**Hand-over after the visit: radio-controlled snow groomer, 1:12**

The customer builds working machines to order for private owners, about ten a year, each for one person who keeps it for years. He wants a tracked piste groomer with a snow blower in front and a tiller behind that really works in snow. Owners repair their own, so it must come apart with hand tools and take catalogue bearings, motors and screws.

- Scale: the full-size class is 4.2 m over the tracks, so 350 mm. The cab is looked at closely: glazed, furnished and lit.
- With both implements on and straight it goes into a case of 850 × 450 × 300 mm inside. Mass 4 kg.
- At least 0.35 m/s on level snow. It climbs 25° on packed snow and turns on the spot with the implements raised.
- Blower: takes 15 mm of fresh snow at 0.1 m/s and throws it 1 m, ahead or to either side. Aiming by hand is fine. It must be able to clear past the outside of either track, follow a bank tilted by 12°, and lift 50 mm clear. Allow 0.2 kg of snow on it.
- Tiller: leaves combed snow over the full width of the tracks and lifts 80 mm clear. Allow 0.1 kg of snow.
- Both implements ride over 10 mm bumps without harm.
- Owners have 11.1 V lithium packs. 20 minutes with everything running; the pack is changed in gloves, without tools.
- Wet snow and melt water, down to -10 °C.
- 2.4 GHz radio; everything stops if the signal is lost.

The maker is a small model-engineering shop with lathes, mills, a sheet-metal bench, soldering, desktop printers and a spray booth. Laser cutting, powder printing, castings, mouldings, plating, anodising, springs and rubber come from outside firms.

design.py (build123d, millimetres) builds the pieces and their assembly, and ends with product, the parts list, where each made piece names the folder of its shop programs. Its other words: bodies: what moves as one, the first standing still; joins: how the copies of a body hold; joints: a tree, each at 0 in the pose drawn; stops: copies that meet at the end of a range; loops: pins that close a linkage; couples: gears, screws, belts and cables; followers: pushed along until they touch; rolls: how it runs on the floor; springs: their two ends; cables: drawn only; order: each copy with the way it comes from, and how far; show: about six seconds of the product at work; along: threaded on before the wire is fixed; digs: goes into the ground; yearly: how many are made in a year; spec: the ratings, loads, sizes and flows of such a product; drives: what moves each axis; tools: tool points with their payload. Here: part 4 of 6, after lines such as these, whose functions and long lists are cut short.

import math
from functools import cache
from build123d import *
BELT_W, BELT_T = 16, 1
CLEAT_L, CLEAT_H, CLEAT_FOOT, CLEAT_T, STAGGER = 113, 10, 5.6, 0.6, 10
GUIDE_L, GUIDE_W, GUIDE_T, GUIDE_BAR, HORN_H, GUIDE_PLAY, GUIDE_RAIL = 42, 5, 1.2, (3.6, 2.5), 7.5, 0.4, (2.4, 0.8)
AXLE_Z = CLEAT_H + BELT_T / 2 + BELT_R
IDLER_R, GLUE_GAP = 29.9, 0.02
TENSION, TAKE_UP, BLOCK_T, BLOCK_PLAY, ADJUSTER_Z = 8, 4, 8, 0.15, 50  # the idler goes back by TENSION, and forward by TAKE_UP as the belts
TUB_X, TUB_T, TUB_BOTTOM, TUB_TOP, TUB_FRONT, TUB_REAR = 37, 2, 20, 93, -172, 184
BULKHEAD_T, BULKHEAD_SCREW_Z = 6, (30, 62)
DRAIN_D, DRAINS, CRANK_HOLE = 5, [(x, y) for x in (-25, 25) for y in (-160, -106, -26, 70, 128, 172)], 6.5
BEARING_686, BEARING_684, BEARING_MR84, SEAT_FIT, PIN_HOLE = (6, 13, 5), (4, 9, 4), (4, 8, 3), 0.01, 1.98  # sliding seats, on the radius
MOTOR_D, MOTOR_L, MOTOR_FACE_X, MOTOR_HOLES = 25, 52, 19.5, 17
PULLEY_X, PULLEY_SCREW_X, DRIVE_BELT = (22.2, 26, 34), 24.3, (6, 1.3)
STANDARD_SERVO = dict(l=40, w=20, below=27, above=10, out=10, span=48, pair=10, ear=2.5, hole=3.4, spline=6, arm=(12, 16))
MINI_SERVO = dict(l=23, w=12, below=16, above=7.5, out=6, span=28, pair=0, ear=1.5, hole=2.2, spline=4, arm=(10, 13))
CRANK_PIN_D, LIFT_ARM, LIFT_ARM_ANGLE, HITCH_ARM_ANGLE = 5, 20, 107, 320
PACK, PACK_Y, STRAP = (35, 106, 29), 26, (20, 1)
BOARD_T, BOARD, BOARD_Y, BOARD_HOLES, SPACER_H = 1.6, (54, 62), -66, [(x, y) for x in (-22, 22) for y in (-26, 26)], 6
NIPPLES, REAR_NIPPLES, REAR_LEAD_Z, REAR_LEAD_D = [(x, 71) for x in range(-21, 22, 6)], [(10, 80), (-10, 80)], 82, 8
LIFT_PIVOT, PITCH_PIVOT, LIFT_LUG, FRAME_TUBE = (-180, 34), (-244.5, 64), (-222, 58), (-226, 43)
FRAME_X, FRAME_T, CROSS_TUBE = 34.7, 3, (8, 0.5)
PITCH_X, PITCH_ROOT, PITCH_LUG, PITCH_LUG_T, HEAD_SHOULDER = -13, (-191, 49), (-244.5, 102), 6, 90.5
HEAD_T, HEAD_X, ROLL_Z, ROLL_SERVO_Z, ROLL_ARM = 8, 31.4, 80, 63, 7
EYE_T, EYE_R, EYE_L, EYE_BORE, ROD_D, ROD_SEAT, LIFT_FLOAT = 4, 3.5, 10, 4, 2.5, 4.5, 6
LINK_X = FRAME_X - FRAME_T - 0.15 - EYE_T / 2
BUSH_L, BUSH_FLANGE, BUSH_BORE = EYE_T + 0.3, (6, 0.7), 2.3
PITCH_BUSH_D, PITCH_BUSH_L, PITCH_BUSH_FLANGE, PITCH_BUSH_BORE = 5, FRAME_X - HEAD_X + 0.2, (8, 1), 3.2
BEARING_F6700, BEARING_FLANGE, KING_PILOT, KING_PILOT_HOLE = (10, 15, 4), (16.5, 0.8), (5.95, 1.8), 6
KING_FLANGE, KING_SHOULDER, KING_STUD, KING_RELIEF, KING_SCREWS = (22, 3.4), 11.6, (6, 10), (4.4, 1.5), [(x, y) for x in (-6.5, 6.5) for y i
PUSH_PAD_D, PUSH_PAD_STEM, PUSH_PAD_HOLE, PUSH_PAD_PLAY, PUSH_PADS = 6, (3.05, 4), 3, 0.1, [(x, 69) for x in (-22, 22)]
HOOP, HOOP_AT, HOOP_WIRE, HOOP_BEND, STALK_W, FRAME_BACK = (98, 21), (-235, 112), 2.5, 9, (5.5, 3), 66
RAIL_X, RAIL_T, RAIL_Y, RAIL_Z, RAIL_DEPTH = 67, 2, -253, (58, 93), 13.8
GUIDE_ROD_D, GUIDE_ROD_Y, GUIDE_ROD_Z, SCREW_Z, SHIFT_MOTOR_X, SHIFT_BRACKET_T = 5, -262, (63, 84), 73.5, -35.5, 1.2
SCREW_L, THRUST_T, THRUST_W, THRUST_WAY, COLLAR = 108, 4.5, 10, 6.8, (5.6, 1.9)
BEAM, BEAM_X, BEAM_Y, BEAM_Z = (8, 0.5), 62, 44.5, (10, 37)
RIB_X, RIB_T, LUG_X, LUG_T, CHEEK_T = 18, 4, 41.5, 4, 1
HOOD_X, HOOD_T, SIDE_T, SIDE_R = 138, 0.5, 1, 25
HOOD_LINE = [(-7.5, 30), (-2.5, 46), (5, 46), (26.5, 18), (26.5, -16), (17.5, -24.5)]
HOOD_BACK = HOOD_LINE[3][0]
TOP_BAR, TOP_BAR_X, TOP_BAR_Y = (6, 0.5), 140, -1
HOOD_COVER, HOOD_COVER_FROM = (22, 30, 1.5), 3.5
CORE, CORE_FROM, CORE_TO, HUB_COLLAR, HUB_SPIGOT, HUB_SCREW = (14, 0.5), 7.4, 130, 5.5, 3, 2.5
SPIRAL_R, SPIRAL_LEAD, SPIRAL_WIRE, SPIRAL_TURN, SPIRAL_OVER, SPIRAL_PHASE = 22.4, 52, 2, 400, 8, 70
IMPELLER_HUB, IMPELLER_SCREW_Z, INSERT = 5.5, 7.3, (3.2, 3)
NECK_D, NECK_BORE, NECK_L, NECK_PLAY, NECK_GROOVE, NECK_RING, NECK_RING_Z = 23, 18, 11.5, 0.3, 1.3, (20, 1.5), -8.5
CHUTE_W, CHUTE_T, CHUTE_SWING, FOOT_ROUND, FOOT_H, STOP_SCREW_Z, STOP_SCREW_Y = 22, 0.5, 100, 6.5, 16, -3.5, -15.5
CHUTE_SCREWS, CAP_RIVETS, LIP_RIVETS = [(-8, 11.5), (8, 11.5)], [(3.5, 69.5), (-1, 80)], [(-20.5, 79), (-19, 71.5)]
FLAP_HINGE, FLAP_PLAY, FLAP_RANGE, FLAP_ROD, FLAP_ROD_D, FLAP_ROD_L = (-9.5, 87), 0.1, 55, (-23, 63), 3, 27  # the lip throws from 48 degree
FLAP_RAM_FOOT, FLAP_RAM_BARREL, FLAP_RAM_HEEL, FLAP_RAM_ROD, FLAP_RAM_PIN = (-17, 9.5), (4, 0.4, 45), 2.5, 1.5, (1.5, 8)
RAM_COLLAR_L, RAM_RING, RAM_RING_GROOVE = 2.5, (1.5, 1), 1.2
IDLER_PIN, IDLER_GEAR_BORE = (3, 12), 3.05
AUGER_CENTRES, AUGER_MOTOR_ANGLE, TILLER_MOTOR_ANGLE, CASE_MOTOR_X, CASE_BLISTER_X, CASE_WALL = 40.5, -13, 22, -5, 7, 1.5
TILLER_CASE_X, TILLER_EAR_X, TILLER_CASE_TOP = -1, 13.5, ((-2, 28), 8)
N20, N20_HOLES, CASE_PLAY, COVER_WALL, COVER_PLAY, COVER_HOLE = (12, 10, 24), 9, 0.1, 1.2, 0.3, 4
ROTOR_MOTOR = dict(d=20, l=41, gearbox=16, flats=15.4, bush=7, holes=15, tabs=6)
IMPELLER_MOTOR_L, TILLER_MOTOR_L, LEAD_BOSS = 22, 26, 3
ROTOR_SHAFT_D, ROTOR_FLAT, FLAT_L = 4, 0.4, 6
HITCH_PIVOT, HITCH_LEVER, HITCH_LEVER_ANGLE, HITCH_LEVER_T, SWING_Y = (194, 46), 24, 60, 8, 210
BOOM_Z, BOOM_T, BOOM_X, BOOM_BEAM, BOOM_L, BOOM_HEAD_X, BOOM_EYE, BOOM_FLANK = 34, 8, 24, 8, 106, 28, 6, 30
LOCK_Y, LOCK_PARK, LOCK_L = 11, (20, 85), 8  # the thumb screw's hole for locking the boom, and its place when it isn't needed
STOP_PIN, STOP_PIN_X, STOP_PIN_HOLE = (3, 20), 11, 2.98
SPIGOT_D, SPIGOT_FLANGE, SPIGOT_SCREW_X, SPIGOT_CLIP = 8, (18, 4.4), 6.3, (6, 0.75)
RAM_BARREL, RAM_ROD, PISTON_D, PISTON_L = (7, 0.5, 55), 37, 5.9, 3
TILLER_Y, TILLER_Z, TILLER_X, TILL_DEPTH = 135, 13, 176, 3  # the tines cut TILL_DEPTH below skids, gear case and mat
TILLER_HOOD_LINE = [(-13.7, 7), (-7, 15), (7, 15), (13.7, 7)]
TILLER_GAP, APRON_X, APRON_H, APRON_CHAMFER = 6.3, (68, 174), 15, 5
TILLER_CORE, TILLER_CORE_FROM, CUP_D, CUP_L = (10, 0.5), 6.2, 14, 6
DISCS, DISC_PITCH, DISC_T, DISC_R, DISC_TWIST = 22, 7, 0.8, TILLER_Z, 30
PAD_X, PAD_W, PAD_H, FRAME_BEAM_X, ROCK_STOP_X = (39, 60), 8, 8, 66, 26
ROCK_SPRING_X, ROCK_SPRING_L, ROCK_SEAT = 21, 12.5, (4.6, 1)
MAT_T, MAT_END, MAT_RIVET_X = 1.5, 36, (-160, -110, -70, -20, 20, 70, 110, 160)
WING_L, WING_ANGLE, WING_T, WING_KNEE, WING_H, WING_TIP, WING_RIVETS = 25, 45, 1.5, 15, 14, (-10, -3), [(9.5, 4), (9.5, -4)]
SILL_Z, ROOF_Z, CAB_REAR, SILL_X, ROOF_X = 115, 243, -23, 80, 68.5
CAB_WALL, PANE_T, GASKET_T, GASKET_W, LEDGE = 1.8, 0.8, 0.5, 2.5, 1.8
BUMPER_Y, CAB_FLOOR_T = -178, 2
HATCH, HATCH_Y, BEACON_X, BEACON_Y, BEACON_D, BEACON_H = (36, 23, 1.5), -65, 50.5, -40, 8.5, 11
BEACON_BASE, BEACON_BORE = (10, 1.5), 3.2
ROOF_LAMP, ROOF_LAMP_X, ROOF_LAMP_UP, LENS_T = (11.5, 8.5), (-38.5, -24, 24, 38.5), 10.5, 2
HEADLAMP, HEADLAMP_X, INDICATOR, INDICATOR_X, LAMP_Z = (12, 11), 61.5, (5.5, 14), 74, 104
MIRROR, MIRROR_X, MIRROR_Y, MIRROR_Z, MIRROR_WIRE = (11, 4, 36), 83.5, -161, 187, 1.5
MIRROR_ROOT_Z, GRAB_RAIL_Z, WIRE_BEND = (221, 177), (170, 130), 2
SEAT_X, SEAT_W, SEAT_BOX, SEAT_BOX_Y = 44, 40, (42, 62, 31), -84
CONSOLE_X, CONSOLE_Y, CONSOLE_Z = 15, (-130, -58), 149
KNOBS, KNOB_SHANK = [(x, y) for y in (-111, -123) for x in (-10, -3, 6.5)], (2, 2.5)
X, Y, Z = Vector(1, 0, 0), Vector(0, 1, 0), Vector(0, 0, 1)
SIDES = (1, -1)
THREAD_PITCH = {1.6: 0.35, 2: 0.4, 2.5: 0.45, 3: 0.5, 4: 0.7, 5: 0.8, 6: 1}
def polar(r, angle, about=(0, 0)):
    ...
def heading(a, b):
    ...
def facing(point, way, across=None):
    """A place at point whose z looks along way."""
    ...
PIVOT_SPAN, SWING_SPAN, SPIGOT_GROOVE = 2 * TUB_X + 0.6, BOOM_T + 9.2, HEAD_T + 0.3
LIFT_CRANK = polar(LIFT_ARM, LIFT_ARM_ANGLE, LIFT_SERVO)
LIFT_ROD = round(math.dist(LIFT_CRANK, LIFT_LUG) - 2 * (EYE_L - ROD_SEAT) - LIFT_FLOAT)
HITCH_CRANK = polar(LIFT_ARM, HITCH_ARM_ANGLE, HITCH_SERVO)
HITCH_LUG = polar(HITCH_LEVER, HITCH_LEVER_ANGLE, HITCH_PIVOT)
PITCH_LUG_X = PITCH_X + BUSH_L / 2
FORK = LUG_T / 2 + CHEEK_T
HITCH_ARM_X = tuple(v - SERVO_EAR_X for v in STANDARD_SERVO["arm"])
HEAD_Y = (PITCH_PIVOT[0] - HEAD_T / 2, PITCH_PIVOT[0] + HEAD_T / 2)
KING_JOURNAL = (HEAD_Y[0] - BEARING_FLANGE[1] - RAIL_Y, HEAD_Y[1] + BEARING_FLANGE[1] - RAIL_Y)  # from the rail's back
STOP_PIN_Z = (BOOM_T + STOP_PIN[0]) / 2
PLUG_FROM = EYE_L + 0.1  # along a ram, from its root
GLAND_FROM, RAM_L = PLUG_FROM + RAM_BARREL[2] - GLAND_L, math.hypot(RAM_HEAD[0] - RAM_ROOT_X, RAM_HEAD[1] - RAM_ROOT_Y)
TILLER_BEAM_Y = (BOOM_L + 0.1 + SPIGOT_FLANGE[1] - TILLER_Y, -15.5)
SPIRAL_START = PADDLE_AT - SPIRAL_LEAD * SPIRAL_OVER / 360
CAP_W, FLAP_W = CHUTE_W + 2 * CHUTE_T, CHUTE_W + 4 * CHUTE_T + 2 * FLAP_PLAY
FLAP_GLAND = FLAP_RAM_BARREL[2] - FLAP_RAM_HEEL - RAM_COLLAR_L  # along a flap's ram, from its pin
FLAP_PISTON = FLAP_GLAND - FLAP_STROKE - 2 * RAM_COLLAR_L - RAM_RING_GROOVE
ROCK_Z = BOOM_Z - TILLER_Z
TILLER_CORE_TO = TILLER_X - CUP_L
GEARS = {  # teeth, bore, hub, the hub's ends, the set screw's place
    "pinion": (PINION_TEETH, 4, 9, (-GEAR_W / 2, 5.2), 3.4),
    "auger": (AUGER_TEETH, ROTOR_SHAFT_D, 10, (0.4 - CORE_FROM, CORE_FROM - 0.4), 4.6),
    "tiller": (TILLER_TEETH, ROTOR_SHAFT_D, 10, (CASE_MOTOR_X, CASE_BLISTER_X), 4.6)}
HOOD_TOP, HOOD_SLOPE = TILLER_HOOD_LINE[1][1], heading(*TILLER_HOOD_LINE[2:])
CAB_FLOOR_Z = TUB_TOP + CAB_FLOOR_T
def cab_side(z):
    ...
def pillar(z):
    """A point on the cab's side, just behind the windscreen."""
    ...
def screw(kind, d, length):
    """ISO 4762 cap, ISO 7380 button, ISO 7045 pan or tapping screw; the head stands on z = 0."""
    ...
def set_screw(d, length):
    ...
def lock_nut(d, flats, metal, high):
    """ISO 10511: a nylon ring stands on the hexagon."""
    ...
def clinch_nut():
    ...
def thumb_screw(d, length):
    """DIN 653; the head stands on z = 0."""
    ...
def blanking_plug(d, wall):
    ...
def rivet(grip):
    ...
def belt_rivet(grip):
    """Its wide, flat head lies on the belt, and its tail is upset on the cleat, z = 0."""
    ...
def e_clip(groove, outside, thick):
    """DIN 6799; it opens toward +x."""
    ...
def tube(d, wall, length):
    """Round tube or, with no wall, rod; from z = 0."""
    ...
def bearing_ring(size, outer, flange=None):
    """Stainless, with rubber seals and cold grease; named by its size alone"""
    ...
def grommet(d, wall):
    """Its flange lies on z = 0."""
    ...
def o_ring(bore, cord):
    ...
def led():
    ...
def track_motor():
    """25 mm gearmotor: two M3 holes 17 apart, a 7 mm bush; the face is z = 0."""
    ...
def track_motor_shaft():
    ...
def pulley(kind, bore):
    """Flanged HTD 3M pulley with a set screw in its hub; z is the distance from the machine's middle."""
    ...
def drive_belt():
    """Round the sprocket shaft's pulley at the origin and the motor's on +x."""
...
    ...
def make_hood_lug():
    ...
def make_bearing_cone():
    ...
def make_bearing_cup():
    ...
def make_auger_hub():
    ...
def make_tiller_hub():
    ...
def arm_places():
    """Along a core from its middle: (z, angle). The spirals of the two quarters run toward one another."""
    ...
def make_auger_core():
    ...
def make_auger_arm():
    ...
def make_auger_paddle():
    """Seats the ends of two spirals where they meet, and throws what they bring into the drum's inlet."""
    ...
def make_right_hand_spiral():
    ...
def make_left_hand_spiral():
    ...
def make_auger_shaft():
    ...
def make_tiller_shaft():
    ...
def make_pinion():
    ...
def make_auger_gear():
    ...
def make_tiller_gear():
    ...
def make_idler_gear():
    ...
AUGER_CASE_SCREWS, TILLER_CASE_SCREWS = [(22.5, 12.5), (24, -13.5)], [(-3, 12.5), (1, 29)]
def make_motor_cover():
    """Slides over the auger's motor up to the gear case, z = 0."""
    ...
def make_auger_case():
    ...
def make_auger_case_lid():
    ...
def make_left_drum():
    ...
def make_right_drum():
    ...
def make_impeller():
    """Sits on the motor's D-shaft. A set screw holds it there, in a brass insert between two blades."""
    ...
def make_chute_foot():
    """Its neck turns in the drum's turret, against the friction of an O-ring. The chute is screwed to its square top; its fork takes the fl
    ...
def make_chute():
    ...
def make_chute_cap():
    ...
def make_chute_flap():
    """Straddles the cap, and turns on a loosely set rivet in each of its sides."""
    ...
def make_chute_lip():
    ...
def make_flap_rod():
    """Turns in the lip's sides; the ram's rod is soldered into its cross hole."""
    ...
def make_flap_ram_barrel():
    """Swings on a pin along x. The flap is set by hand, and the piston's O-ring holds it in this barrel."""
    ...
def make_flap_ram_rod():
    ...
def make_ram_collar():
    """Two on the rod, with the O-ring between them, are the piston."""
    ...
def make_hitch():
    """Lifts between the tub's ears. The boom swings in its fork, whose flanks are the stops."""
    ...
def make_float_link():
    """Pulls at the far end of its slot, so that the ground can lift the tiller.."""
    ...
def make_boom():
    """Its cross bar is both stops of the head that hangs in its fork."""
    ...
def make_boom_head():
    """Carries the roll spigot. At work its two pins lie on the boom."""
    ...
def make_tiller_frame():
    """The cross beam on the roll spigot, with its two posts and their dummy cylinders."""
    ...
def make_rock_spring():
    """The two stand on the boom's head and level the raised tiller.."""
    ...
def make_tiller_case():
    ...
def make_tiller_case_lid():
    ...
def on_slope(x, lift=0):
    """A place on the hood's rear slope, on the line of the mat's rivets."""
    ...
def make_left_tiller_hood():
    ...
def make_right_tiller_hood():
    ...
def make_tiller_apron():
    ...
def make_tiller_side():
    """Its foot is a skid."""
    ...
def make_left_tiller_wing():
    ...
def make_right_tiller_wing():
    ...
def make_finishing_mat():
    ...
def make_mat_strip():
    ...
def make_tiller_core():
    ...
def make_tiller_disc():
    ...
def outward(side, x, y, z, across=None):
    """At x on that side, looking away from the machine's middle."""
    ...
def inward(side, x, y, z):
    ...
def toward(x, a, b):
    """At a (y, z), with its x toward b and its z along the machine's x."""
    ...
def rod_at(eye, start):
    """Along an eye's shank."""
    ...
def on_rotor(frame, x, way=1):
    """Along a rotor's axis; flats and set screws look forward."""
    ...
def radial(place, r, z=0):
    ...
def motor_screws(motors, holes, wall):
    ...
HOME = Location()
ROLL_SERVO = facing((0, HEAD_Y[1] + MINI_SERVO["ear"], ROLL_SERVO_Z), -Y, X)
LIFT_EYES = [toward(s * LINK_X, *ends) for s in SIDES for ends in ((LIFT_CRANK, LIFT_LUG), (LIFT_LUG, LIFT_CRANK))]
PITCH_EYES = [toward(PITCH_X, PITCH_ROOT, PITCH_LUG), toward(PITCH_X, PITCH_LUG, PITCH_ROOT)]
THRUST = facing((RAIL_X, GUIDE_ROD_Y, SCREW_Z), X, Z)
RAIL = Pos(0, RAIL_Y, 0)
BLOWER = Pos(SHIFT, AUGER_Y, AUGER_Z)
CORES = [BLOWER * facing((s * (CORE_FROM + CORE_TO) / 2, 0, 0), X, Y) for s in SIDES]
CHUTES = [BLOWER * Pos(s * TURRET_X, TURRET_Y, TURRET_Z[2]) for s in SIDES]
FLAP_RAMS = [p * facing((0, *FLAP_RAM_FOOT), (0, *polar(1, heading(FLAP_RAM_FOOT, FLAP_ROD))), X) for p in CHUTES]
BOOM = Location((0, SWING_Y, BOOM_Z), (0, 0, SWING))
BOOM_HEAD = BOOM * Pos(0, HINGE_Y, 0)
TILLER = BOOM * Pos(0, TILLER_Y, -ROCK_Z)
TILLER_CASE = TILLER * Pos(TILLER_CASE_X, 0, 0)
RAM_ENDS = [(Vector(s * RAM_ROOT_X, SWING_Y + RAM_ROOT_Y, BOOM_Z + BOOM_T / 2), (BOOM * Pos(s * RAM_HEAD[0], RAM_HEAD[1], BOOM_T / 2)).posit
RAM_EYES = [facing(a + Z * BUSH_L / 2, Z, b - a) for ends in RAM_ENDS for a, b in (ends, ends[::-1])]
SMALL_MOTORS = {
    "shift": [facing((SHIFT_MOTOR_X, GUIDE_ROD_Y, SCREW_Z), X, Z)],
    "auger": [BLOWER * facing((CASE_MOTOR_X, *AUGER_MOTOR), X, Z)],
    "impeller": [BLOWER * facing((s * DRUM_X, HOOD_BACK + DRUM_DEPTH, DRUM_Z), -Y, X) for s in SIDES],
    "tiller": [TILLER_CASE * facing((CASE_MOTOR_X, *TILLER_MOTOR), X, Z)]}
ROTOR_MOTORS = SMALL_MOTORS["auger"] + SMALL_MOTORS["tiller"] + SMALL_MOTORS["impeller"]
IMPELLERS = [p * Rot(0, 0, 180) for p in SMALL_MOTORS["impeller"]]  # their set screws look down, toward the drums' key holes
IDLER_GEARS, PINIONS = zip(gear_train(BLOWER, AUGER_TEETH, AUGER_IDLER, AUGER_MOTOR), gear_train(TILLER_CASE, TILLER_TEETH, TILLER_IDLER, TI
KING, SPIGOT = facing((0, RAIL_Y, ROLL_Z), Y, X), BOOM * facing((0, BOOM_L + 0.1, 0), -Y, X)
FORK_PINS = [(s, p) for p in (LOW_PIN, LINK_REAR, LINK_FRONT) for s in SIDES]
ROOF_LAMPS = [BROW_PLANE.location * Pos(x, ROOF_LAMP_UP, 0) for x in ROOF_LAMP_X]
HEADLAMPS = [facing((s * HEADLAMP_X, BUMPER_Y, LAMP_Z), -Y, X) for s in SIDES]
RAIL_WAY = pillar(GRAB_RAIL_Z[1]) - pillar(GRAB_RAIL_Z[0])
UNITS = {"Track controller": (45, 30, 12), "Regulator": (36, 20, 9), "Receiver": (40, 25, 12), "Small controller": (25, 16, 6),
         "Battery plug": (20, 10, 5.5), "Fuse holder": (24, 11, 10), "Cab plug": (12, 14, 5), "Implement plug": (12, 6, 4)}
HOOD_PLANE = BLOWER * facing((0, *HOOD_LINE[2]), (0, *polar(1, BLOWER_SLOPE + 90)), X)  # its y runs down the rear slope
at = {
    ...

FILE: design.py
    "Roof lens": [p * Pos(0, 0, -LENS_T) for p in ROOF_LAMPS], "Headlamp lens": [p * Pos(0, 0, 0.5 - LENS_T) for p in HEADLAMPS],
    "Indicator lens": [facing((s * INDICATOR_X, BUMPER_Y + LENS_T - 0.5, LAMP_Z), -Y, X) for s in SIDES],
    "Beacon base": [Pos(s * BEACON_X, BEACON_Y, ROOF_Z) for s in SIDES], "Beacon": [Pos(s * BEACON_X, BEACON_Y, ROOF_Z + BEACON_BASE[1]) for s in SIDES],
    "Lamp": [*(p * Pos(0, 0, -7.5) for p in ROOF_LAMPS + HEADLAMPS), *(Pos(s * BEACON_X, BEACON_Y, ROOF_Z - CAB_WALL - 1) for s in SIDES)],
    "Left mirror arm": [HOME], "Right mirror arm": [HOME], "Mirror": [Pos(s * MIRROR_X, MIRROR_Y, MIRROR_Z) for s in SIDES],
    "Grab rail": [Pos(pillar(GRAB_RAIL_Z[0])), Pos(pillar(GRAB_RAIL_Z[0]) - 2 * cab_side(GRAB_RAIL_Z[0]) * X) * Location((0, 0, 0), (0, RAIL_WAY.Y, RAIL_WAY.Z), 180)],
    "Seat box": [Pos(s * (SEAT_X + 3), SEAT_BOX_Y, CAB_FLOOR_Z) for s in SIDES], "Seat": [Pos(s * SEAT_X, SEAT_BOX_Y, CAB_FLOOR_Z + SEAT_BOX[2]) for s in SIDES],
    "Door trim": [Pos(s * (SEAT_X + 4 + SEAT_BOX[0] / 2), 0, CAB_FLOOR_Z) for s in SIDES],
    "Console": [HOME], "Knob": [Pos(*p, CONSOLE_Z) for p in KNOBS], "Display": [Pos(-6, -90, CONSOLE_Z)],
    # front carrier
    "Pivot pin": [facing((0, *p), X) for p in (LIFT_PIVOT, HITCH_PIVOT)],
    "Pivot clip": [*(outward(s, PIVOT_SPAN / 2 + 0.02, *p, -Z) for p in (LIFT_PIVOT, HITCH_PIVOT) for s in SIDES), *(facing((0, SWING_Y, BOOM_Z + s * (SWING_SPAN / 2 + 0.02)), s * Z, X) for s in SIDES)],
    "Frame side": [Pos(s * (FRAME_X - FRAME_T / 2), 0, 0) for s in SIDES],
    "Pivot tube": [facing((FRAME_T - FRAME_X, *LIFT_PIVOT), X)], "Frame tube": [facing((-FRAME_X, *FRAME_TUBE), X)],
    "Pitch servo plate": [Pos(PITCH_LUG_X, 0, 0)],
    "Hose hoop": [Pos(0, *HOOP_AT)],
    "Crank pin": [facing((0, *LIFT_CRANK), X)],
    "Rod eye": [*LIFT_EYES[::2], *RAM_EYES], "Float eye": LIFT_EYES[1::2],
    "Lift rod": [rod_at(p, (math.dist(LIFT_CRANK, LIFT_LUG) - LIFT_FLOAT - LIFT_ROD) / 2) for p in LIFT_EYES[::2]],
    "Lug screw": [outward(s, FRAME_X, *LIFT_LUG) for s in SIDES],
    "Long barrel": [rod_at(p, EYE_L + LIFT_FLOAT + 1) for p in LIFT_EYES[1::2]],
    "Ram stub": [rod_at(p, EYE_L - ROD_SEAT) for p in RAM_EYES[::2]], "Ram rod": [rod_at(p, EYE_L - ROD_SEAT) for p in RAM_EYES[1::2]],

    "Ram barrel": [rod_at(p, PLUG_FROM) for p in RAM_EYES[::2]], "Ram piston": [rod_at(p, PLUG_FROM) for p in RAM_EYES[::2]],
    "Ram gland": [rod_at(p, GLAND_FROM) for p in RAM_EYES[::2]], "Ram plunger": [rod_at(p, plunger_from(n)) for n, p in enumerate(RAM_EYES[::2], 1)],
    "Left ram spring": [rod_at(RAM_EYES[0], PLUG_FROM + PISTON_L)], "Right ram spring": [rod_at(RAM_EYES[2], PLUG_FROM + PISTON_L)],
    "Link bush": [*(outward(s, LINK_X - BUSH_L / 2, *LIFT_CRANK) for s in SIDES), *(inward(s, FRAME_X - FRAME_T, *LIFT_LUG) for s in SIDES),
                  *(facing((PITCH_LUG_X, *p), -X) for p in (PITCH_ROOT, PITCH_LUG)), facing((-HITCH_ARM_X[1], *HITCH_CRANK), -X),
                  *(Pos(head) for _, head in RAM_ENDS), facing((-HITCH_ARM_X[1], *HITCH_LUG), -X), *(Pos(root) for root, _ in RAM_ENDS)],
    "Pitch servo": PITCH_EYES[:1], "Pitch servo rod": PITCH_EYES[1:],
    "Roll servo": [ROLL_SERVO], "Roll servo arm": [ROLL_SERVO * Rot(0, 0, -90)],
    "Small servo screw": [ROLL_SERVO * facing((*h, 0), -Z) for h in servo_holes(MINI_SERVO)],
    "Carrier head": [Pos(0, PITCH_PIVOT[0], 0)],
    "Pitch bush": [*(outward(s, HEAD_X, *PITCH_PIVOT) for s in SIDES), *(BOOM_HEAD * outward(s, BOOM_HEAD_X, 0, 0) for s in SIDES)],
    "King pin": [KING], "King washer": [KING * Pos(0, 0, KING_JOURNAL[1])], "King nut": [KING * Pos(0, 0, KING_JOURNAL[1] + 1.6)],
    "King bearing": [KING * facing((0, 0, z), s * Z) for s, z in zip(SIDES, KING_JOURNAL)], "Push pad": [facing((x, HEAD_Y[0], z), -Y) for x, z in PUSH_PADS],
    "Rail washer": [KING * facing((*p, -RAIL_T), -Z) for p in KING_SCREWS], "Rail screw": [KING * facing((*p, -RAIL_T - 0.5), -Z) for p in KING_SCREWS],
    "Shift rail": [RAIL], "Shift motor bracket": [RAIL],
    "Bracket rivet": [facing((x, RAIL_Y, z), Y) for x, z in SHIFT_BRACKET_RIVETS],
    "Guide rod": [facing((0, GUIDE_ROD_Y, z), X) for z in GUIDE_ROD_Z],
    "Rod screw": [outward(-1, RAIL_X, GUIDE_ROD_Y, z) for z in GUIDE_ROD_Z], "Housing screw": [outward(1, RAIL_X + THRUST_T, GUIDE_ROD_Y, z) for z in GUIDE_ROD_Z],
    "Thrust housing": [THRUST], "Thrust bearing": [THRUST], "Thrust bearing inner": [THRUST], "Screw collar": [THRUST * Pos(0, 0, z) for z in (-COLLAR[1], BEARING_MR84[2])],
    "Shift motor": SMALL_MOTORS["shift"], "Auger motor": SMALL_MOTORS["auger"], "Impeller motor": SMALL_MOTORS["impeller"], "Tiller motor": SMALL_MOTORS["tiller"],
    "Auger motor shaft": [PINIONS[0] * Pos(0, 0, CASE_MOTOR_X)], "Tiller motor shaft": [PINIONS[1] * Pos(0, 0, CASE_MOTOR_X)],
    "Small motor screw": motor_screws(SMALL_MOTORS["shift"], N20_HOLES, SHIFT_BRACKET_T),
    "Rotor motor screw": motor_screws(ROTOR_MOTORS, ROTOR_MOTOR["holes"], CASE_WALL), "Motor cover": SMALL_MOTORS["auger"],
    # carriage and blower
    "Carriage beam": [BLOWER * Pos(0, BEAM_Y, z) for z in BEAM_Z],
    "Nut rib": [BLOWER * Pos(RIB_X, 0, 0)], "Open rib": [BLOWER * Pos(-RIB_X, 0, 0)],
    "Carriage cheek": [BLOWER * Pos(s * LUG_X + v * (FORK - CHEEK_T / 2), 0, 0) for s in SIDES for v in SIDES],
    "Top link": [BLOWER * Pos(s * LUG_X, 0, 0) for s in SIDES],
    "Fork pin": [BLOWER * inward(s, LUG_X - FORK, *p) for s, p in FORK_PINS], "Fork clip": [BLOWER * outward(s, LUG_X + FORK + 0.22, *p, -Z) for s, p in FORK_PINS],
    "Blower hood": [BLOWER], "Top bar": [BLOWER * Pos(0, TOP_BAR_Y, HOOD_LINE[1][1] + TOP_BAR[0] / 2)],
    "Blower side": [BLOWER * Pos(s * (HOOD_X + SIDE_T / 2), 0, 0) for s in SIDES],
    "Hood strip": [BLOWER * facing((0, *HOOD_LINE[0]), (0, *polar(1, heading(*HOOD_LINE[:2]) + 90)), X)],
    "Hood cover": [HOOD_PLANE * Pos(s * (HOOD_X - HOOD_COVER[0] / 2 - 0.5), HOOD_COVER_FROM + HOOD_COVER[1] / 2) for s in SIDES],
    "Bearing cone": [on_rotor(BLOWER, s * HOOD_X, -s) for s in SIDES],
    "Rotor bearing": [on_rotor(frame, s * reach, s) for frame, reach in ((BLOWER, CORE_TO), (TILLER, TILLER_CORE_TO)) for s in SIDES],
    "Auger shaft": [on_rotor(BLOWER, 0)], "Auger core": CORES,
    "Auger hub": [on_rotor(BLOWER, s * x, s * way) for s in SIDES for x, way in ((CORE_FROM + HUB_COLLAR, -1), (CORE_TO - HUB_COLLAR, 1))],
    "Auger arm": [p * facing((0, 0, z), (*polar(1, a + half), 0), Z) for p in CORES for z, a in arm_places() for half in (0, 180)],
    "Auger paddle": [p * facing((0, 0, 0), (*polar(1, SPIRAL_PHASE + half), 0), Z) for p in CORES for half in (0, 180)],
    "Right-hand spiral": [p * Location((0, 0, SPIRAL_START), (0, 0, SPIRAL_PHASE - SPIRAL_OVER + half)) for p in CORES for half in (0, 180)],
    "Left-hand spiral": [p * Location((0, 0, -SPIRAL_START), (0, 0, SPIRAL_PHASE - SPIRAL_OVER + half)) for p in CORES for half in (0, 180)],
    "Auger gear": [on_rotor(BLOWER, 0)], "Tiller gear": [on_rotor(TILLER_CASE, 0)], "Pinion": PINIONS,
    "Idler gear": IDLER_GEARS, "Idler pin": [p * Pos(0, 0, CASE_MOTOR_X) for p in IDLER_GEARS],
    "Auger case": [BLOWER], "Auger case lid": [BLOWER],
    "Case screw": [frame * facing((-3, *p), -X) for frame, points in ((BLOWER, AUGER_CASE_SCREWS), (TILLER_CASE, TILLER_CASE_SCREWS)) for p in points],
    "Left drum": [BLOWER], "Right drum": [BLOWER], "Impeller": IMPELLERS,
    "Impeller insert": [radial(p, IMPELLER_HUB - INSERT[1], IMPELLER_SCREW_Z) for p in IMPELLERS], "Impeller screw": [radial(p, IMPELLER_HUB, IMPELLER_SCREW_Z) for p in IMPELLERS],
    "Hood screw": [BLOWER * facing((x, HOOD_BACK - HOOD_T, z), -Y) for x, z in hood_screws()],
    "Chute ring": [p * Pos(0, 0, NECK_RING_Z) for p in CHUTES], "Chute foot": CHUTES,
    "Stop screw": [p * facing((0, STOP_SCREW_Y, STOP_SCREW_Z), -Y) for p in CHUTES],
    "Chute screw": [p * outward(s, CHUTE_W / 2, *h) for p in CHUTES for h in CHUTE_SCREWS for s in SIDES],
    "Chute rivet": [p * outward(s, wide / 2, *h) for p in CHUTES for wide, holes in ((CAP_W, CAP_RIVETS), (FLAP_W, LIP_RIVETS)) for h in holes for s in SIDES],
    "Hinge rivet": [p * outward(s, FLAP_W / 2, *FLAP_HINGE) for p in CHUTES for s in SIDES],
    "Flap rod": [p * toward(0, FLAP_ROD, FLAP_RAM_FOOT) for p in CHUTES],
    "Flap ram barrel": FLAP_RAMS, "Flap ram pin": [p * facing((-FLAP_RAM_PIN[1] / 2, 0, 0), X) for p in FLAP_RAMS], "Flap ram rod": [p * Pos(0, 0, FLAP_PISTON) for p in FLAP_RAMS],
    "Ram collar": [p * Pos(0, 0, z) for p in FLAP_RAMS for z in (FLAP_PISTON - RAM_COLLAR_L, FLAP_PISTON, FLAP_PISTON + RAM_COLLAR_L + RAM_RING_GROOVE, FLAP_GLAND)],
    "Ram ring": [p * Pos(0, 0, FLAP_PISTON + RAM_COLLAR_L + RAM_RING_GROOVE / 2) for p in FLAP_RAMS],
    # rear carrier and tiller
    "Hitch": [HOME], "Float link": [toward(-HITCH_ARM_X[1] - BUSH_L / 2, HITCH_CRANK, HITCH_LUG)],
    "Swing pin": [Pos(0, SWING_Y, BOOM_Z)], "Boom": [BOOM], "Boom lock": [BOOM * Pos(*LOCK_PARK, BOOM_T / 2)], "Boom head": [BOOM_HEAD], "Tiller frame": [TILLER],
    "Roll spigot": [SPIGOT], "Spigot clip": [SPIGOT * Location((0, 0, SPIGOT_GROOVE + 0.02), (0, 0, 90))],
    "Stop pin": [BOOM_HEAD * facing((s * STOP_PIN_X, HEAD_T / 2, STOP_PIN_Z), -Y) for s in SIDES],
    "Rock spring": [BOOM_HEAD * Pos(s * ROCK_SPRING_X, 0, BOOM_T / 2 - ROCK_SEAT[1]) for s in SIDES],
    "Lever washer": [outward(1, HITCH_LEVER_T - HITCH_ARM_X[1], *HITCH_LUG)], "Lever nut": [outward(1, HITCH_LEVER_T - HITCH_ARM_X[1] + 0.3, *HITCH_LUG)],
    "Frame screw": [TILLER * facing((s * SPIGOT_SCREW_X, TILLER_BEAM_Y[0] + 4, ROCK_Z), Y) for s in SIDES],
    "Ear screw": [TILLER * facing((s * TILLER_EAR_X, TILLER_BEAM_Y[1] - 4, ROCK_Z - 1.5), -Y) for s in SIDES],
    "Left tiller hood": [TILLER], "Right tiller hood": [TILLER],
    "Pad screw": [TILLER * facing((s * x, 0, HOOD_TOP - HOOD_T), -Z) for s in SIDES for x in PAD_X],
    "Tiller apron": [TILLER * facing((s * sum(APRON_X) / 2, *polar(1, 180 - HOOD_SLOPE, TILLER_HOOD_LINE[1])), (0, *polar(1, 90 - HOOD_SLOPE)), X) for s in SIDES],
    "Tiller side": [TILLER * Pos(s * (TILLER_X + SIDE_T / 2), 0, 0) for s in SIDES],
    "Bearing cup": [on_rotor(TILLER, s * TILLER_X, -s) for s in SIDES],
    "Left tiller wing": [TILLER * Pos(TILLER_X + SIDE_T, 0, 0)], "Right tiller wing": [TILLER * Pos(-TILLER_X - SIDE_T, 0, 0)],
    "Wing rivet": [TILLER * outward(s, TILLER_X + SIDE_T + WING_T, *p) for s in SIDES for p in WING_RIVETS],
    "Finishing mat": [TILLER],
    "Mat strip": [TILLER * on_slope(0, MAT_T + HOOD_T / 2) * Rot(0, 0, a) for a in (0, 180)],
    "Mat rivet": [TILLER * on_slope(x, MAT_T + HOOD_T) for x in MAT_RIVET_X],
    "Tiller case": [TILLER_CASE], "Tiller case lid": [TILLER_CASE], "Tiller shaft": [on_rotor(TILLER, 0)],
    "Tiller core": [on_rotor(TILLER, s * (TILLER_CORE_FROM + HUB_COLLAR), s) for s in SIDES],
    "Tiller hub": [on_rotor(TILLER, s * x, s * way) for s in SIDES for x, way in ((TILLER_CORE_FROM + HUB_COLLAR, -1), (TILLER_CORE_TO - HUB_COLLAR, 1))],
    "Tiller disc": [on_rotor(TILLER, s * ((TILLER_CORE_FROM + TILLER_CORE_TO) / 2 + (k - (DISCS - 1) / 2) * DISC_PITCH)) * Rot(0, 0, k * DISC_TWIST) for s in SIDES for k in range(DISCS)],
}
at["Hood ear"] = at["Carriage cheek"]
at["Hood lug"] = at["Top link"]
at["Road tyre"], at["Idler tyre"] = at["Road wheel"], at["Idler wheel"]
at["Track motor shaft"], at["Lead screw"], at["Impeller motor shaft"] = at["Track motor"], at["Shift motor"], at["Impeller"]
at["Drive bearing inner"], at["Rotor bearing inner"], at["King bearing inner"] = at["Drive bearing"], at["Rotor bearing"], at["King bearing"]
at["Chute"] = at["Chute cap"] = at["Chute flap"] = at["Chute lip"] = CHUTES
BUSH_HEADS = [p * Pos(0, 0, BUSH_L + BUSH_FLANGE[1]) for p in at["Link bush"]]
at["Crank screw"], at["Lug nut"], at["Bush screw"], at["Lever screw"], at["Hitch screw"] = BUSH_HEADS[:2], BUSH_HEADS[2:4], BUSH_HEADS[4:9], BUSH_HEADS[9:10], BUSH_HEADS[10:]
at["Pitch screw"] = [p * Pos(0, 0, PITCH_BUSH_L + PITCH_BUSH_FLANGE[1]) for p in at["Pitch bush"]]
FLAT_R = ROTOR_SHAFT_D / 2 - ROTOR_FLAT
at["Auger hub screw"] = [radial(p, FLAT_R + 5, HUB_SCREW) for p in at["Auger hub"]]
at["Tiller hub screw"] = [radial(p, FLAT_R + 3, HUB_SCREW) for p in at["Tiller hub"]]
at["Gear screw"] = [*(radial(p, 4.5, GEARS["pinion"][4]) for p in PINIONS), *(radial(at[name][0], FLAT_R + 3, GEARS[kind][4]) for name, kind in (("Auger gear", "auger"), ("Tiller gear", "tiller")))]


def placed(name, shape):
    return [place * shape for place in at[name]]


if __name__ == "__main__":
    assembly = Compound(children=[
        *placed("Tub", make_tub()),  # Tub
        *placed("Front bulkhead", make_front_bulkhead()),  # Front bulkhead
        *placed("Rear bulkhead", make_rear_bulkhead()),  # Rear bulkhead
        *placed("Cross bar", make_cross_bar()),  # Cross bar
        *placed("Tub screw", screw("button", 3, 8)),  # Tub screw
        *placed("Blanking plug", blanking_plug(CRANK_HOLE, TUB_T)),  # Blanking plug
        *placed("Hose plate", make_hose_plate()),  # Hose plate
        *placed("Hose plate screw", screw("pan", 2, 6)),  # Hose plate screw
        *placed("Hose nipple", make_hose_nipple()),  # Hose nipple
        *placed("Rear grommet", grommet(REAR_LEAD_D, BULKHEAD_T)),  # Rear grommet
        *placed("Bearing tube", make_bearing_tube()),  # Bearing tube
        *placed("Tube screw", screw("button", 3, 6)),  # Tube screw
        *placed("Drive bearing", bearing_ring(BEARING_686, True)),  # Drive bearing
        *placed("Drive bearing inner", bearing_ring(BEARING_686, False)),  # Drive bearing inner
        *placed("Sprocket shaft", make_sprocket_shaft()),  # Sprocket shaft
        *placed("Shim", tube(8, 0.95, 1)),  # Shim
        *placed("Shaft pulley", pulley("shaft", 6)),  # Shaft pulley
        *placed("Motor pulley", pulley("motor", 4)),  # Motor pulley
        *placed("Pulley screw", set_screw(3, 4)),  # Pulley screw
        *placed("Sprocket", make_sprocket()),  # Sprocket
        *placed("Cross pin", tube(2, 0, 16)),  # Cross pin
        *placed("Motor cradle", make_motor_cradle()),  # Motor cradle
        *placed("Track motor", track_motor()),  # Track motor
        *placed("Track motor shaft", track_motor_shaft()),  # Track motor shaft
        *placed("Motor screw", screw("button", 3, 6)),  # Motor screw
        *placed("Drive belt", drive_belt()),  # Drive belt
        *placed("Clinch nut", clinch_nut()),  # Clinch nut
        *placed("Floor screw", screw("button", 3, 6)),  # Floor screw
        *placed("Servo bracket", make_servo_bracket()),  # Servo bracket
        *placed("Lift servo", servo_case(STANDARD_SERVO)),  # Lift servo
        *placed("Lift servo arm", servo_arm(STANDARD_SERVO, LIFT_ARM, CRANK_PIN_D + 2 * GLUE_GAP)),  # Lift servo arm
        *placed("Hitch servo", servo_case(STANDARD_SERVO)),  # Hitch servo
        *placed("Hitch servo arm", servo_arm(STANDARD_SERVO, LIFT_ARM, 2)),  # Hitch servo arm
        *placed("Servo screw", screw("button", 3, 10)),  # Servo screw
        *placed("Servo nut", lock_nut(3, 5.5, 2.4, 4)),  # Servo nut
        *placed("Road axle", make_road_axle()),  # Road axle
        *placed("Axle nut", lock_nut(5, 8, 4.7, 6.2)),  # Axle nut
        *placed("Road wheel", make_road_wheel()),  # Road wheel
        *placed("Road tyre", make_road_tyre()),  # Road tyre
        *placed("Idler axle", make_idler_axle()),  # Idler axle
        *placed("Idler wheel", make_idler_wheel()),  # Idler wheel
        *placed("Idler tyre", make_idler_tyre()),  # Idler tyre
        *placed("Wheel clip", e_clip(4, 9, 0.7)),  # Wheel clip
        *placed("Tensioner block", make_tensioner_block()),  # Tensioner block
        *placed("Adjuster", screw("button", 3, 35)),  # Adjuster
        *placed("Adjuster nut", lock_nut(3, 5.5, 2.4, 4)),  # Adjuster nut
        *placed("Track belt", make_track_belt()),  # Track belt
        *placed("Edge belt A", make_edge_belt_a()),  # Edge belt A
        *placed("Edge belt B", make_edge_belt_b()),  # Edge belt B
        *placed("Track cleat A", make_track_cleat_a()),  # Track cleat A
        *placed("Track cleat B", make_track_cleat_b()),  # Track cleat B
        *placed("Guide band", make_guide_band()),  # Guide band
        *placed("Guide rivet", rivet(CLEAT_T + BELT_T + GUIDE_T)),  # Guide rivet
        *placed("Cleat rivet", belt_rivet(CLEAT_T + BELT_T)),  # Cleat rivet
        *placed("Battery tray", make_battery_tray()),  # Battery tray
        *placed("Battery", module_case(*PACK)),  # Battery
        *placed("Battery strap", battery_strap()),  # Battery strap
        *placed("Battery plug", module_case(*UNITS["Battery plug"])),  # Battery plug
        *placed("Fuse holder", module_case(*UNITS["Fuse holder"])),  # Fuse holder
        *placed("Tray screw", screw("tapping", 2.9, 9.5)),  # Tray screw
        *placed("Power board", make_power_board()),  # Power board
        *placed("Board spacer", tube(6, 1.4, SPACER_H)),  # Board spacer
        *placed("Board screw", screw("button", 3, 16)),  # Board screw
        *placed("Board nut", lock_nut(3, 5.5, 2.4, 4)),  # Board nut
        *placed("Track controller", module_case(*UNITS["Track controller"])),  # Track controller
        *placed("Regulator", module_case(*UNITS["Regulator"])),  # Regulator
        *placed("Receiver", module_case(*UNITS["Receiver"])),  # Receiver
        *placed("Small controller", module_case(*UNITS["Small controller"])),  # Small controller
        *placed("Main switch", rocker_switch()),  # Main switch
        *placed("Cab plug", module_case(*UNITS["Cab plug"])),  # Cab plug
        *placed("Implement plug", module_case(*UNITS["Implement plug"])),  # Implement plug
        *placed("Deck", make_deck()),  # Deck
        *placed("Tread plate", make_tread_plate()),  # Tread plate
        *placed("Deck screw", thumb_screw(3, 6)),  # Deck screw
        *placed("Railing", make_railing()),  # Railing
        *placed("Mud flap", make_mud_flap()),  # Mud flap
        *placed("Flap rivet", rivet(2)),  # Flap rivet
        *placed("Cab base", make_cab_base()),  # Cab base
        *placed("Cab", make_cab()),  # Cab
        *placed("Cab screw", screw("tapping", 2.2, 6.5)),  # Cab screw
        *placed("Hold-down screw", screw("button", 3, 8)),  # Hold-down screw
        *placed("Windscreen", make_windscreen()),  # Windscreen
        *placed("Side window", make_side_window()),  # Side window
        *placed("Rear window", make_rear_window()),  # Rear window
        *placed("Windscreen gasket", make_windscreen_gasket()),  # Windscreen gasket
        *placed("Side gasket", make_side_gasket()),  # Side gasket
        *placed("Rear gasket", make_rear_gasket()),  # Rear gasket
        *placed("Roof lens", make_roof_lens()),  # Roof lens
        *placed("Headlamp lens", make_headlamp_lens()),  # Headlamp lens
        *placed("Indicator lens", make_indicator_lens()),  # Indicator lens
        *placed("Beacon base", make_beacon_base()),  # Beacon base
        *placed("Beacon", make_beacon()),  # Beacon
        *placed("Lamp", led()),  # Lamp
        *placed("Left mirror arm", make_left_mirror_arm()),  # Left mirror arm
        *placed("Right mirror arm", make_right_mirror_arm()),  # Right mirror arm
        *placed("Mirror", make_mirror()),  # Mirror
        *placed("Grab rail", make_grab_rail()),  # Grab rail
        *placed("Seat box", make_seat_box()),  # Seat box
        *placed("Seat", make_seat()),  # Seat
        *placed("Door trim", make_door_trim()),  # Door trim
        *placed("Console", make_console()),  # Console
        *placed("Knob", make_knob()),  # Knob
        *placed("Display", make_display()),  # Display
        *placed("Pivot pin", make_pivot_pin()),  # Pivot pin
        *placed("Pivot clip", e_clip(3.2, 7, 0.6)),  # Pivot clip
        *placed("Frame side", make_frame_side()),  # Frame side
        *placed("Pivot tube", make_pivot_tube()),  # Pivot tube
        *placed("Frame tube", make_frame_tube()),  # Frame tube
        *placed("Pitch servo plate", make_pitch_servo_plate()),  # Pitch servo plate
        *placed("Hose hoop", make_hose_hoop()),  # Hose hoop
        *placed("Crank pin", make_crank_pin()),  # Crank pin
        *placed("Rod eye", make_rod_eye()),  # Rod eye
        *placed("Lift rod", make_lift_rod()),  # Lift rod
        *placed("Float eye", make_float_eye()),  # Float eye
        *placed("Long barrel", make_long_barrel()),  # Long barrel
        *placed("Link bush", make_link_bush()),  # Link bush
        *placed("Crank screw", screw("pan", 2, 10)),  # Crank screw
        *placed("Bush screw", screw("pan", 2, 8)),  # Bush screw
        *placed("Lug screw", screw("pan", 2, 12)),  # Lug screw
        *placed("Lug nut", lock_nut(2, 4, 1.6, 2.2)),  # Lug nut
        *placed("Pitch servo", actuator_case()),  # Pitch servo
        *placed("Pitch servo rod", actuator_rod()),  # Pitch servo rod
        *placed("Roll servo", servo_case(MINI_SERVO)),  # Roll servo
        *placed("Roll servo arm", servo_arm(MINI_SERVO, ROLL_ARM, 2.5, 2.9)),  # Roll servo arm
        *placed("Small servo screw", screw("pan", 2, 6)),  # Small servo screw
        *placed("Carrier head", make_carrier_head()),  # Carrier head
        *placed("Pitch bush", make_pitch_bush()),  # Pitch bush
        *placed("Pitch screw", screw("button", 3, 10)),  # Pitch screw
        *placed("King bearing", bearing_ring(BEARING_F6700, True, BEARING_FLANGE)),  # King bearing
        *placed("King bearing inner", bearing_ring(BEARING_F6700, False)),  # King bearing inner
        *placed("King pin", make_king_pin()),  # King pin
        *placed("King washer", tube(12, 2.8, 1.6)),  # King washer
        *placed("King nut", lock_nut(6, 10, 5.2, 7)),  # King nut
        *placed("Push pad", make_push_pad()),  # Push pad
        *placed("Rail washer", tube(7, 1.9, 0.5)),  # Rail washer
        *placed("Rail screw", screw("button", 3, 6)),  # Rail screw
        *placed("Shift rail", make_shift_rail()),  # Shift rail
        *placed("Shift motor bracket", make_shift_motor_bracket()),  # Shift motor bracket
        *placed("Bracket rivet", rivet(3.2)),  # Bracket rivet
        *placed("Rail grommet", grommet(SHIFT_LEAD_D, RAIL_T)),  # Rail grommet
        *placed("Guide rod", make_guide_rod()),  # Guide rod
        *placed("Rod screw", screw("button", 3, 8)),  # Rod screw
        *placed("Housing screw", screw("button", 3, 12)),  # Housing screw
        *placed("Thrust housing", make_thrust_housing()),  # Thrust housing
        *placed("Thrust bearing", bearing_ring(BEARING_MR84, True)),  # Thrust bearing
        *placed("Thrust bearing inner", bearing_ring(BEARING_MR84, False)),  # Thrust bearing inner
        *placed("Screw collar", make_screw_collar()),  # Screw collar
        *placed("Shift motor", n20()),  # Shift motor
        *placed("Lead screw", lead_screw()),  # Lead screw
        *placed("Small motor screw", screw("pan", 1.6, 3)),  # Small motor screw
        *placed("Carriage beam", make_carriage_beam()),  # Carriage beam
        *placed("Nut rib", make_nut_rib()),  # Nut rib
        *placed("Open rib", make_open_rib()),  # Open rib
        *placed("Carriage cheek", make_carriage_cheek()),  # Carriage cheek
        *placed("Top link", make_top_link()),  # Top link
        *placed("Fork pin", make_fork_pin()),  # Fork pin
        *placed("Fork clip", e_clip(1.5, 4, 0.4)),  # Fork clip
        *placed("Blower hood", make_blower_hood()),  # Blower hood
        *placed("Blower side", make_blower_side()),  # Blower side
        *placed("Top bar", make_top_bar()),  # Top bar
        *placed("Hood ear", make_hood_ear()),  # Hood ear
        *placed("Hood lug", make_hood_lug()),  # Hood lug
        *placed("Bearing cone", make_bearing_cone()),  # Bearing cone
        *placed("Hood strip", make_hood_strip()),  # Hood strip
        *placed("Hood cover", make_hood_cover()),  # Hood cover
        *placed("Rotor bearing", bearing_ring(BEARING_684, True)),  # Rotor bearing
        *placed("Rotor bearing inner", bearing_ring(BEARING_684, False)),  # Rotor bearing inner
        *placed("Auger shaft", make_auger_shaft()),  # Auger shaft
        *placed("Auger core", make_auger_core()),  # Auger core
        *placed("Auger hub", make_auger_hub()),  # Auger hub
        *placed("Auger hub screw", set_screw(3, 5)),  # Auger hub screw
        *placed("Auger arm", make_auger_arm()),  # Auger arm
        *placed("Auger paddle", make_auger_paddle()),  # Auger paddle
        *placed("Right-hand spiral", make_right_hand_spiral()),  # Right-hand spiral
        *placed("Left-hand spiral", make_left_hand_spiral()),  # Left-hand spiral
        *placed("Auger gear", make_auger_gear()),  # Auger gear
        *placed("Pinion", make_pinion()),  # Pinion
        *placed("Idler gear", make_idler_gear()),  # Idler gear
        *placed("Idler pin", tube(IDLER_PIN[0], 0, IDLER_PIN[1])),  # Idler pin
        *placed("Gear screw", set_screw(2, 3)),  # Gear screw
        *placed("Auger case", make_auger_case()),  # Auger case

        *placed("Auger case lid", make_auger_case_lid()),  # Auger case lid
        *placed("Case screw", screw("tapping", 2.2, 9.5)),  # Case screw
        *placed("Auger motor", rotor_motor()),  # Auger motor
        *placed("Auger motor shaft", rotor_motor_shaft()),  # Auger motor shaft
        *placed("Rotor motor screw", screw("button", 2.5, 5)),  # Rotor motor screw
        *placed("Motor cover", make_motor_cover()),  # Motor cover
        *placed("Left drum", make_left_drum()),  # Left drum
        *placed("Right drum", make_right_drum()),  # Right drum
        *placed("Impeller", make_impeller()),  # Impeller
        *placed("Impeller insert", tube(INSERT[0], (INSERT[0] - 2) / 2, INSERT[1])),  # Impeller insert
        *placed("Impeller screw", set_screw(2, 4)),  # Impeller screw
        *placed("Hood screw", screw("tapping", 2.2, 6.5)),  # Hood screw
        *placed("Impeller motor", brushless_motor(IMPELLER_MOTOR_L)),  # Impeller motor
        *placed("Impeller motor shaft", rotor_motor_shaft()),  # Impeller motor shaft
        *placed("Chute ring", o_ring(*NECK_RING)),  # Chute ring
        *placed("Chute foot", make_chute_foot()),  # Chute foot
        *placed("Stop screw", screw("pan", 2.2, 5)),  # Stop screw
        *placed("Chute", make_chute()),  # Chute
        *placed("Chute cap", make_chute_cap()),  # Chute cap
        *placed("Chute flap", make_chute_flap()),  # Chute flap
        *placed("Chute lip", make_chute_lip()),  # Chute lip
        *placed("Chute screw", screw("tapping", 2.2, 4.5)),  # Chute screw
        *placed("Chute rivet", rivet(2 * CHUTE_T)),  # Chute rivet
        *placed("Hinge rivet", rivet(2 * CHUTE_T + FLAP_PLAY)),  # Hinge rivet
        *placed("Flap rod", make_flap_rod()),  # Flap rod
        *placed("Flap ram barrel", make_flap_ram_barrel()),  # Flap ram barrel
        *placed("Flap ram rod", make_flap_ram_rod()),  # Flap ram rod
        *placed("Ram collar", make_ram_collar()),  # Ram collar
        *placed("Ram ring", o_ring(*RAM_RING)),  # Ram ring
        *placed("Flap ram pin", tube(FLAP_RAM_PIN[0], 0, FLAP_RAM_PIN[1])),  # Flap ram pin
        *placed("Hitch", make_hitch()),  # Hitch
        *placed("Float link", make_float_link()),  # Float link
        *placed("Lever screw", screw("pan", 2, 16)),  # Lever screw
        *placed("Lever washer", tube(5, 1.4, 0.3)),  # Lever washer
        *placed("Lever nut", lock_nut(2, 4, 1.6, 2.2)),  # Lever nut
        *placed("Hitch screw", screw("tapping", 2.2, 9.5)),  # Hitch screw
        *placed("Swing pin", make_swing_pin()),  # Swing pin
        *placed("Boom", make_boom()),  # Boom
        *placed("Boom lock", thumb_screw(3, LOCK_L)),  # Boom lock
        *placed("Boom head", make_boom_head()),  # Boom head
        *placed("Stop pin", tube(STOP_PIN[0], 0, STOP_PIN[1])),  # Stop pin
        *placed("Roll spigot", make_roll_spigot()),  # Roll spigot
        *placed("Spigot clip", e_clip(6, 12, 0.7)),  # Spigot clip
        *placed("Ram barrel", make_ram_barrel()),  # Ram barrel
        *placed("Ram piston", make_ram_piston()),  # Ram piston
        *placed("Ram gland", make_ram_gland()),  # Ram gland
        *placed("Ram plunger", make_ram_plunger()),  # Ram plunger
        *placed("Left ram spring", make_left_ram_spring()),  # Left ram spring
        *placed("Right ram spring", make_right_ram_spring()),  # Right ram spring
        *placed("Ram stub", make_ram_stub()),  # Ram stub
        *placed("Ram rod", make_ram_rod()),  # Ram rod
        *placed("Tiller frame", make_tiller_frame()),  # Tiller frame
        *placed("Rock spring", make_rock_spring()),  # Rock spring
        *placed("Frame screw", screw("pan", 2, 8)),  # Frame screw
        *placed("Ear screw", screw("tapping", 2.2, 9.5)),  # Ear screw
        *placed("Left tiller hood", make_left_tiller_hood()),  # Left tiller hood
        *placed("Right tiller hood", make_right_tiller_hood()),  # Right tiller hood
        *placed("Pad screw", screw("tapping", 2.2, 6.5)),  # Pad screw
        *placed("Tiller apron", make_tiller_apron()),  # Tiller apron
        *placed("Tiller side", make_tiller_side()),  # Tiller side
        *placed("Bearing cup", make_bearing_cup()),  # Bearing cup
        *placed("Left tiller wing", make_left_tiller_wing()),  # Left tiller wing
        *placed("Right tiller wing", make_right_tiller_wing()),  # Right tiller wing
        *placed("Wing rivet", rivet(2.5)),  # Wing rivet
        *placed("Finishing mat", make_finishing_mat()),  # Finishing mat
        *placed("Mat strip", make_mat_strip()),  # Mat strip
        *placed("Mat rivet", rivet(2.5)),  # Mat rivet
        *placed("Tiller case", make_tiller_case()),  # Tiller case
        *placed("Tiller case lid", make_tiller_case_lid()),  # Tiller case lid
        *placed("Tiller gear", make_tiller_gear()),  # Tiller gear
        *placed("Tiller motor", brushless_motor(TILLER_MOTOR_L)),  # Tiller motor
        *placed("Tiller motor shaft", rotor_motor_shaft()),  # Tiller motor shaft
        *placed("Tiller shaft", make_tiller_shaft()),  # Tiller shaft
        *placed("Tiller core", make_tiller_core()),  # Tiller core
        *placed("Tiller hub", make_tiller_hub()),  # Tiller hub
        *placed("Tiller hub screw", set_screw(3, 3)),  # Tiller hub screw
        *placed("Tiller disc", make_tiller_disc()),  # Tiller disc
    ])

# ---------------------------------------------------------------- pieces

AL_SHEET, AL_BAR, BRASS_SHEET, BRASS_BAR, STAINLESS = "aluminium 5052-H32", "aluminium 6061-T6", "brass C260", "brass C360", "stainless steel 303"
ACETAL, NYLON, RUBBER = "acetal (POM)", "PA12", "rubber CR"
RED, YELLOW, BLUE, BLACK, GREY, TAN = "#cc1f2a paint", "#e8cf12 paint", "#23508c paint", "#151517 paint", "#7d7f80 paint", "#86724e paint"
BRIGHT, SILVER, SILVER_PAINT, BLACK_ANODISED, BLACK_STEEL = "aluminium", "aluminium", "#c8c8c8 paint", "black anodised aluminium", "blackened steel"
OPAL, AMBER = "#d9dce0 plastic", "#f2701e plastic"


def made(material, finish, **more):
    return {"material": material, "finish": finish, **more}


def bought(name, **more):
    return {"bought": name, **more}


def tapped(d, mouth, end):
    return {"male": False, "d": d, "pitch": THREAD_PITCH[d], "from": list(mouth), "to": list(end)}


def pulley_thread(bore):
    return [tapped(3, (0, bore / 2 + 3.5, PULLEY_SCREW_X), (0, bore / 2, PULLEY_SCREW_X))]


def arm_thread(size, reach):
    return [tapped(2, (reach, 0, size["arm"][1]), (reach, 0, size["arm"][0]))]


N20_THREADS = [tapped(1.6, (s * N20_HOLES / 2, 0, 0), (s * N20_HOLES / 2, 0, -2.4)) for s in SIDES]
ROTOR_THREADS = [tapped(2.5, (s * ROTOR_MOTOR["holes"] / 2, 0, 0), (s * ROTOR_MOTOR["holes"] / 2, 0, -4.5)) for s in SIDES]
ROTOR_GEARMOTOR = "geared DC motor 20 mm, 12 V 1.6 A stall, 20:1, 720 rpm, 0.16 Nm, closed gearbox"
IMPELLER_MOTOR = "sealed brushless motor 20 x 22 with a two-wire driver built in, 12 V, limited to 2.5 A, 7500 rpm, 0.035 Nm"
TILLER_GEARMOTOR = "sealed brushless geared motor 20 x 26 with a two-wire driver built in, 12 V, limited to 1.5 A, 9:1, 720 rpm, 0.16 Nm"
KING_BEARING = "flanged ball bearing F6700, 10 x 15 x 4, stainless, sealed"
SHIFT_GEARMOTOR = "geared DC motor N20, 12 V 0.75 A stall, 100:1, 330 rpm, closed gearbox, with M4 x 108 lead screw"
LINEAR_SERVO = "linear servo actuator 6 V 0.6 A, 150 N, 4 mm/s, stroke 16, self-locking screw, splash-proof"

pieces = {
    # Tub and drives
    "Tub": made(AL_SHEET, BLACK),
    "Front bulkhead": made(AL_BAR, BLACK),
    "Rear bulkhead": made(AL_BAR, BLACK),
    "Cross bar": made(AL_BAR, BRIGHT),
    "Tub screw": bought("ISO7380 M3x8", finish=BLACK_STEEL),
    "Blanking plug": bought("nylon blanking plug 6.5", material="PA6", finish="black plastic"),
    "Hose plate": made("ABS", "#c4c6c8 plastic"),
    "Hose plate screw": bought("ISO7045 M2x6"),
    "Hose nipple": made(BRASS_BAR, "nickel"),
    "Rear grommet": bought("nylon cable bush 8 x 6", material="PA6", finish="black plastic"),
    "Bearing tube": made(AL_BAR, BRIGHT),
    "Tube screw": bought("ISO7380 M3x6"),
    "Drive bearing": bought("BEARING 686"),
    "Drive bearing inner": bought("BEARING 686"),
    "Sprocket shaft": made(STAINLESS, "stainless steel"),
    "Shim": bought("shim ring 6 x 8 x 1", material=STAINLESS, finish="steel"),
    "Shaft pulley": bought("timing pulley HTD 3M, 24 teeth, bore 6", grams=11, finish=BRIGHT, threads=pulley_thread(6)),
    "Motor pulley": bought("timing pulley HTD 3M, 15 teeth, bore 4", grams=4, finish=BRIGHT, threads=pulley_thread(4)),
    "Pulley screw": bought("ISO4026 M3x4"),
    "Sprocket": made(ACETAL, "black plastic"),
    "Cross pin": bought("ISO2338 2x16"),
    "Motor cradle": made(AL_SHEET, BRIGHT),
    "Track motor": bought("geared DC motor 25 mm, 12 V 5.6 A stall, 47:1, 220 rpm, output on ball bearings", grams=86, finish="steel", threads=[tapped(3, (s * MOTOR_HOLES / 2, 0, 0), (s * MOTOR_HOLES / 2, 0, -5.5)) for s in SIDES]),
    "Track motor shaft": bought("geared DC motor 25 mm, 12 V 5.6 A stall, 47:1, 220 rpm, output on ball bearings", grams=2, finish="steel"),
    "Motor screw": bought("ISO7380 M3x6"),
    "Drive belt": bought("timing belt HTD 177-3M-6", material="rubber CR", finish="black rubber"),
    "Clinch nut": bought("CLINCH M3"),
    "Floor screw": bought("ISO7380 M3x6"),
    "Servo bracket": made(AL_SHEET, BRIGHT),
    "Lift servo": bought("standard servo 6 V 2.5 A, 2 Nm, metal gears, waterproof, with drilled arm", grams=58, finish="black plastic"),
    "Lift servo arm": bought("standard servo 6 V 2.5 A, 2 Nm, metal gears, waterproof, with drilled arm", grams=5, finish="steel"),
    "Hitch servo": bought("standard servo 6 V 2.5 A, 2 Nm, metal gears, waterproof, with tapped arm", grams=58, finish="black plastic"),
    "Hitch servo arm": bought("standard servo 6 V 2.5 A, 2 Nm, metal gears, waterproof, with tapped arm", grams=4, finish="steel", threads=arm_thread(STANDARD_SERVO, LIFT_ARM)),
    "Servo screw": bought("ISO7380 M3x10"),
    "Servo nut": bought("ISO10511 M3"),
    # Wheels and tracks
    "Road axle": made(AL_BAR, BRIGHT),
    "Axle nut": bought("ISO7040 M5"),
    "Road wheel": made("PA6", "dark grey plastic"),
    "Road tyre": made(RUBBER, "black rubber"),
    "Idler axle": made(AL_BAR, BRIGHT),
    "Idler wheel": made("PA6", "dark grey plastic"),
    "Idler tyre": made(RUBBER, "black rubber"),
    "Wheel clip": bought("DIN6799 4"),
    "Tensioner block": made(AL_BAR, BRIGHT, threads=[tapped(3, (0, -10, ADJUSTER_Z - AXLE_Z), (0, 10, ADJUSTER_Z - AXLE_Z))]),
    "Adjuster": bought("ISO7380 M3x35"),
    "Adjuster nut": bought("ISO10511 M3"),
    "Track belt": made(RUBBER, "black rubber"),
    "Edge belt A": made(RUBBER, "black rubber"),
    "Edge belt B": made(RUBBER, "black rubber"),
    "Track cleat A": made(AL_SHEET, SILVER),
    "Track cleat B": made(AL_SHEET, SILVER),
    "Guide band": made(NYLON, "grey plastic", flexible=True),
    "Guide rivet": bought("RIVET 1.6x2.8", material=AL_SHEET, finish=BRIGHT),
    "Cleat rivet": bought("belt rivet 1.6x1.6 with a flat head of 5", material=AL_SHEET, finish=BRIGHT, set=True),
    # Electrics
    "Battery tray": made(NYLON, "black plastic"),
    "Battery": bought("hard-case lithium polymer battery 3S 11.1 V 3300 mAh 30C, with protection board and thermistor, XT30 and balance leads", grams=250, finish="blue plastic"),
    "Battery strap": bought("hook-and-loop battery strap 20 x 200", material="PA6", finish="black plastic", grams=2, flexible=True),
    "Battery plug": bought("XT30 plug and socket, 15 A, 30 A peak", grams=2, finish="yellow plastic"),
    "Fuse holder": bought("splash-proof inline holder with a 15 A mini blade fuse", grams=6, finish="black plastic"),
    "Tray screw": bought("TAPPING 2.9x9.5"),
    "Power board": made("FR4", "green"),
    "Board spacer": bought("spacer sleeve 6 x 3.2 x 6", material="PA6", finish="white plastic"),
    "Board screw": bought("ISO7380 M3x16"),
    "Board nut": bought("ISO10511 M3"),
    "Track controller": bought("dual speed controller with mixer, drag brake and a settable current limit, 12 V 2 x 10 A, potted", grams=30, finish="red plastic"),
    "Regulator": bought("voltage regulator 12 V to 6 V 8 A, potted, XT30 leads", grams=16, finish="blue plastic"),
    "Receiver": bought("radio receiver 2.4 GHz, 12 channels, failsafe, 6 V, splash-proof, with a 15 A servo bus and XT30 inlet", grams=14, finish="black plastic"),
    "Small controller": bought("reversing speed controller 12 V 6 A, with a settable current limit, potted", grams=5, finish="red plastic"),
    "Main switch": bought("SWITCH rocker"),
    "Cab plug": bought("inline plug and socket, 6-way, 1 A", grams=1, finish="black plastic"),
    "Implement plug": bought("splash-proof inline plug and socket, 2-way, 6 A", grams=0.6, finish="blue plastic"),
    # Deck
    "Deck": made(AL_SHEET, BLUE),
    "Tread plate": made(AL_SHEET, GREY),
    "Deck screw": bought("knurled thumb screw DIN 653 M3x6", material=STAINLESS, finish="steel", threads=[{"male": True, "d": 3, "pitch": THREAD_PITCH[3], "from": [0, 0, 0], "to": [0, 0, -6]}]),
    "Railing": made("aluminium 5052-H32", BLUE),
    "Mud flap": made("PC", BLUE),
    "Flap rivet": bought("RIVET 1.6x2", material=AL_SHEET, finish=BRIGHT),
    # Cab
    "Cab base": made(NYLON, BLACK),
    "Cab": made(NYLON, RED, inside="#2a2c30 paint"),
    "Cab screw": bought("TAPPING 2.2x6.5", finish=BLACK_STEEL),
    "Hold-down screw": bought("ISO7380 M3x8"),
    "Windscreen": made("PC", "clear"),
    "Side window": made("PC", "clear"),
    "Rear window": made("PC", "clear"),
    "Windscreen gasket": made(RUBBER, "black rubber"),
    "Side gasket": made(RUBBER, "black rubber"),
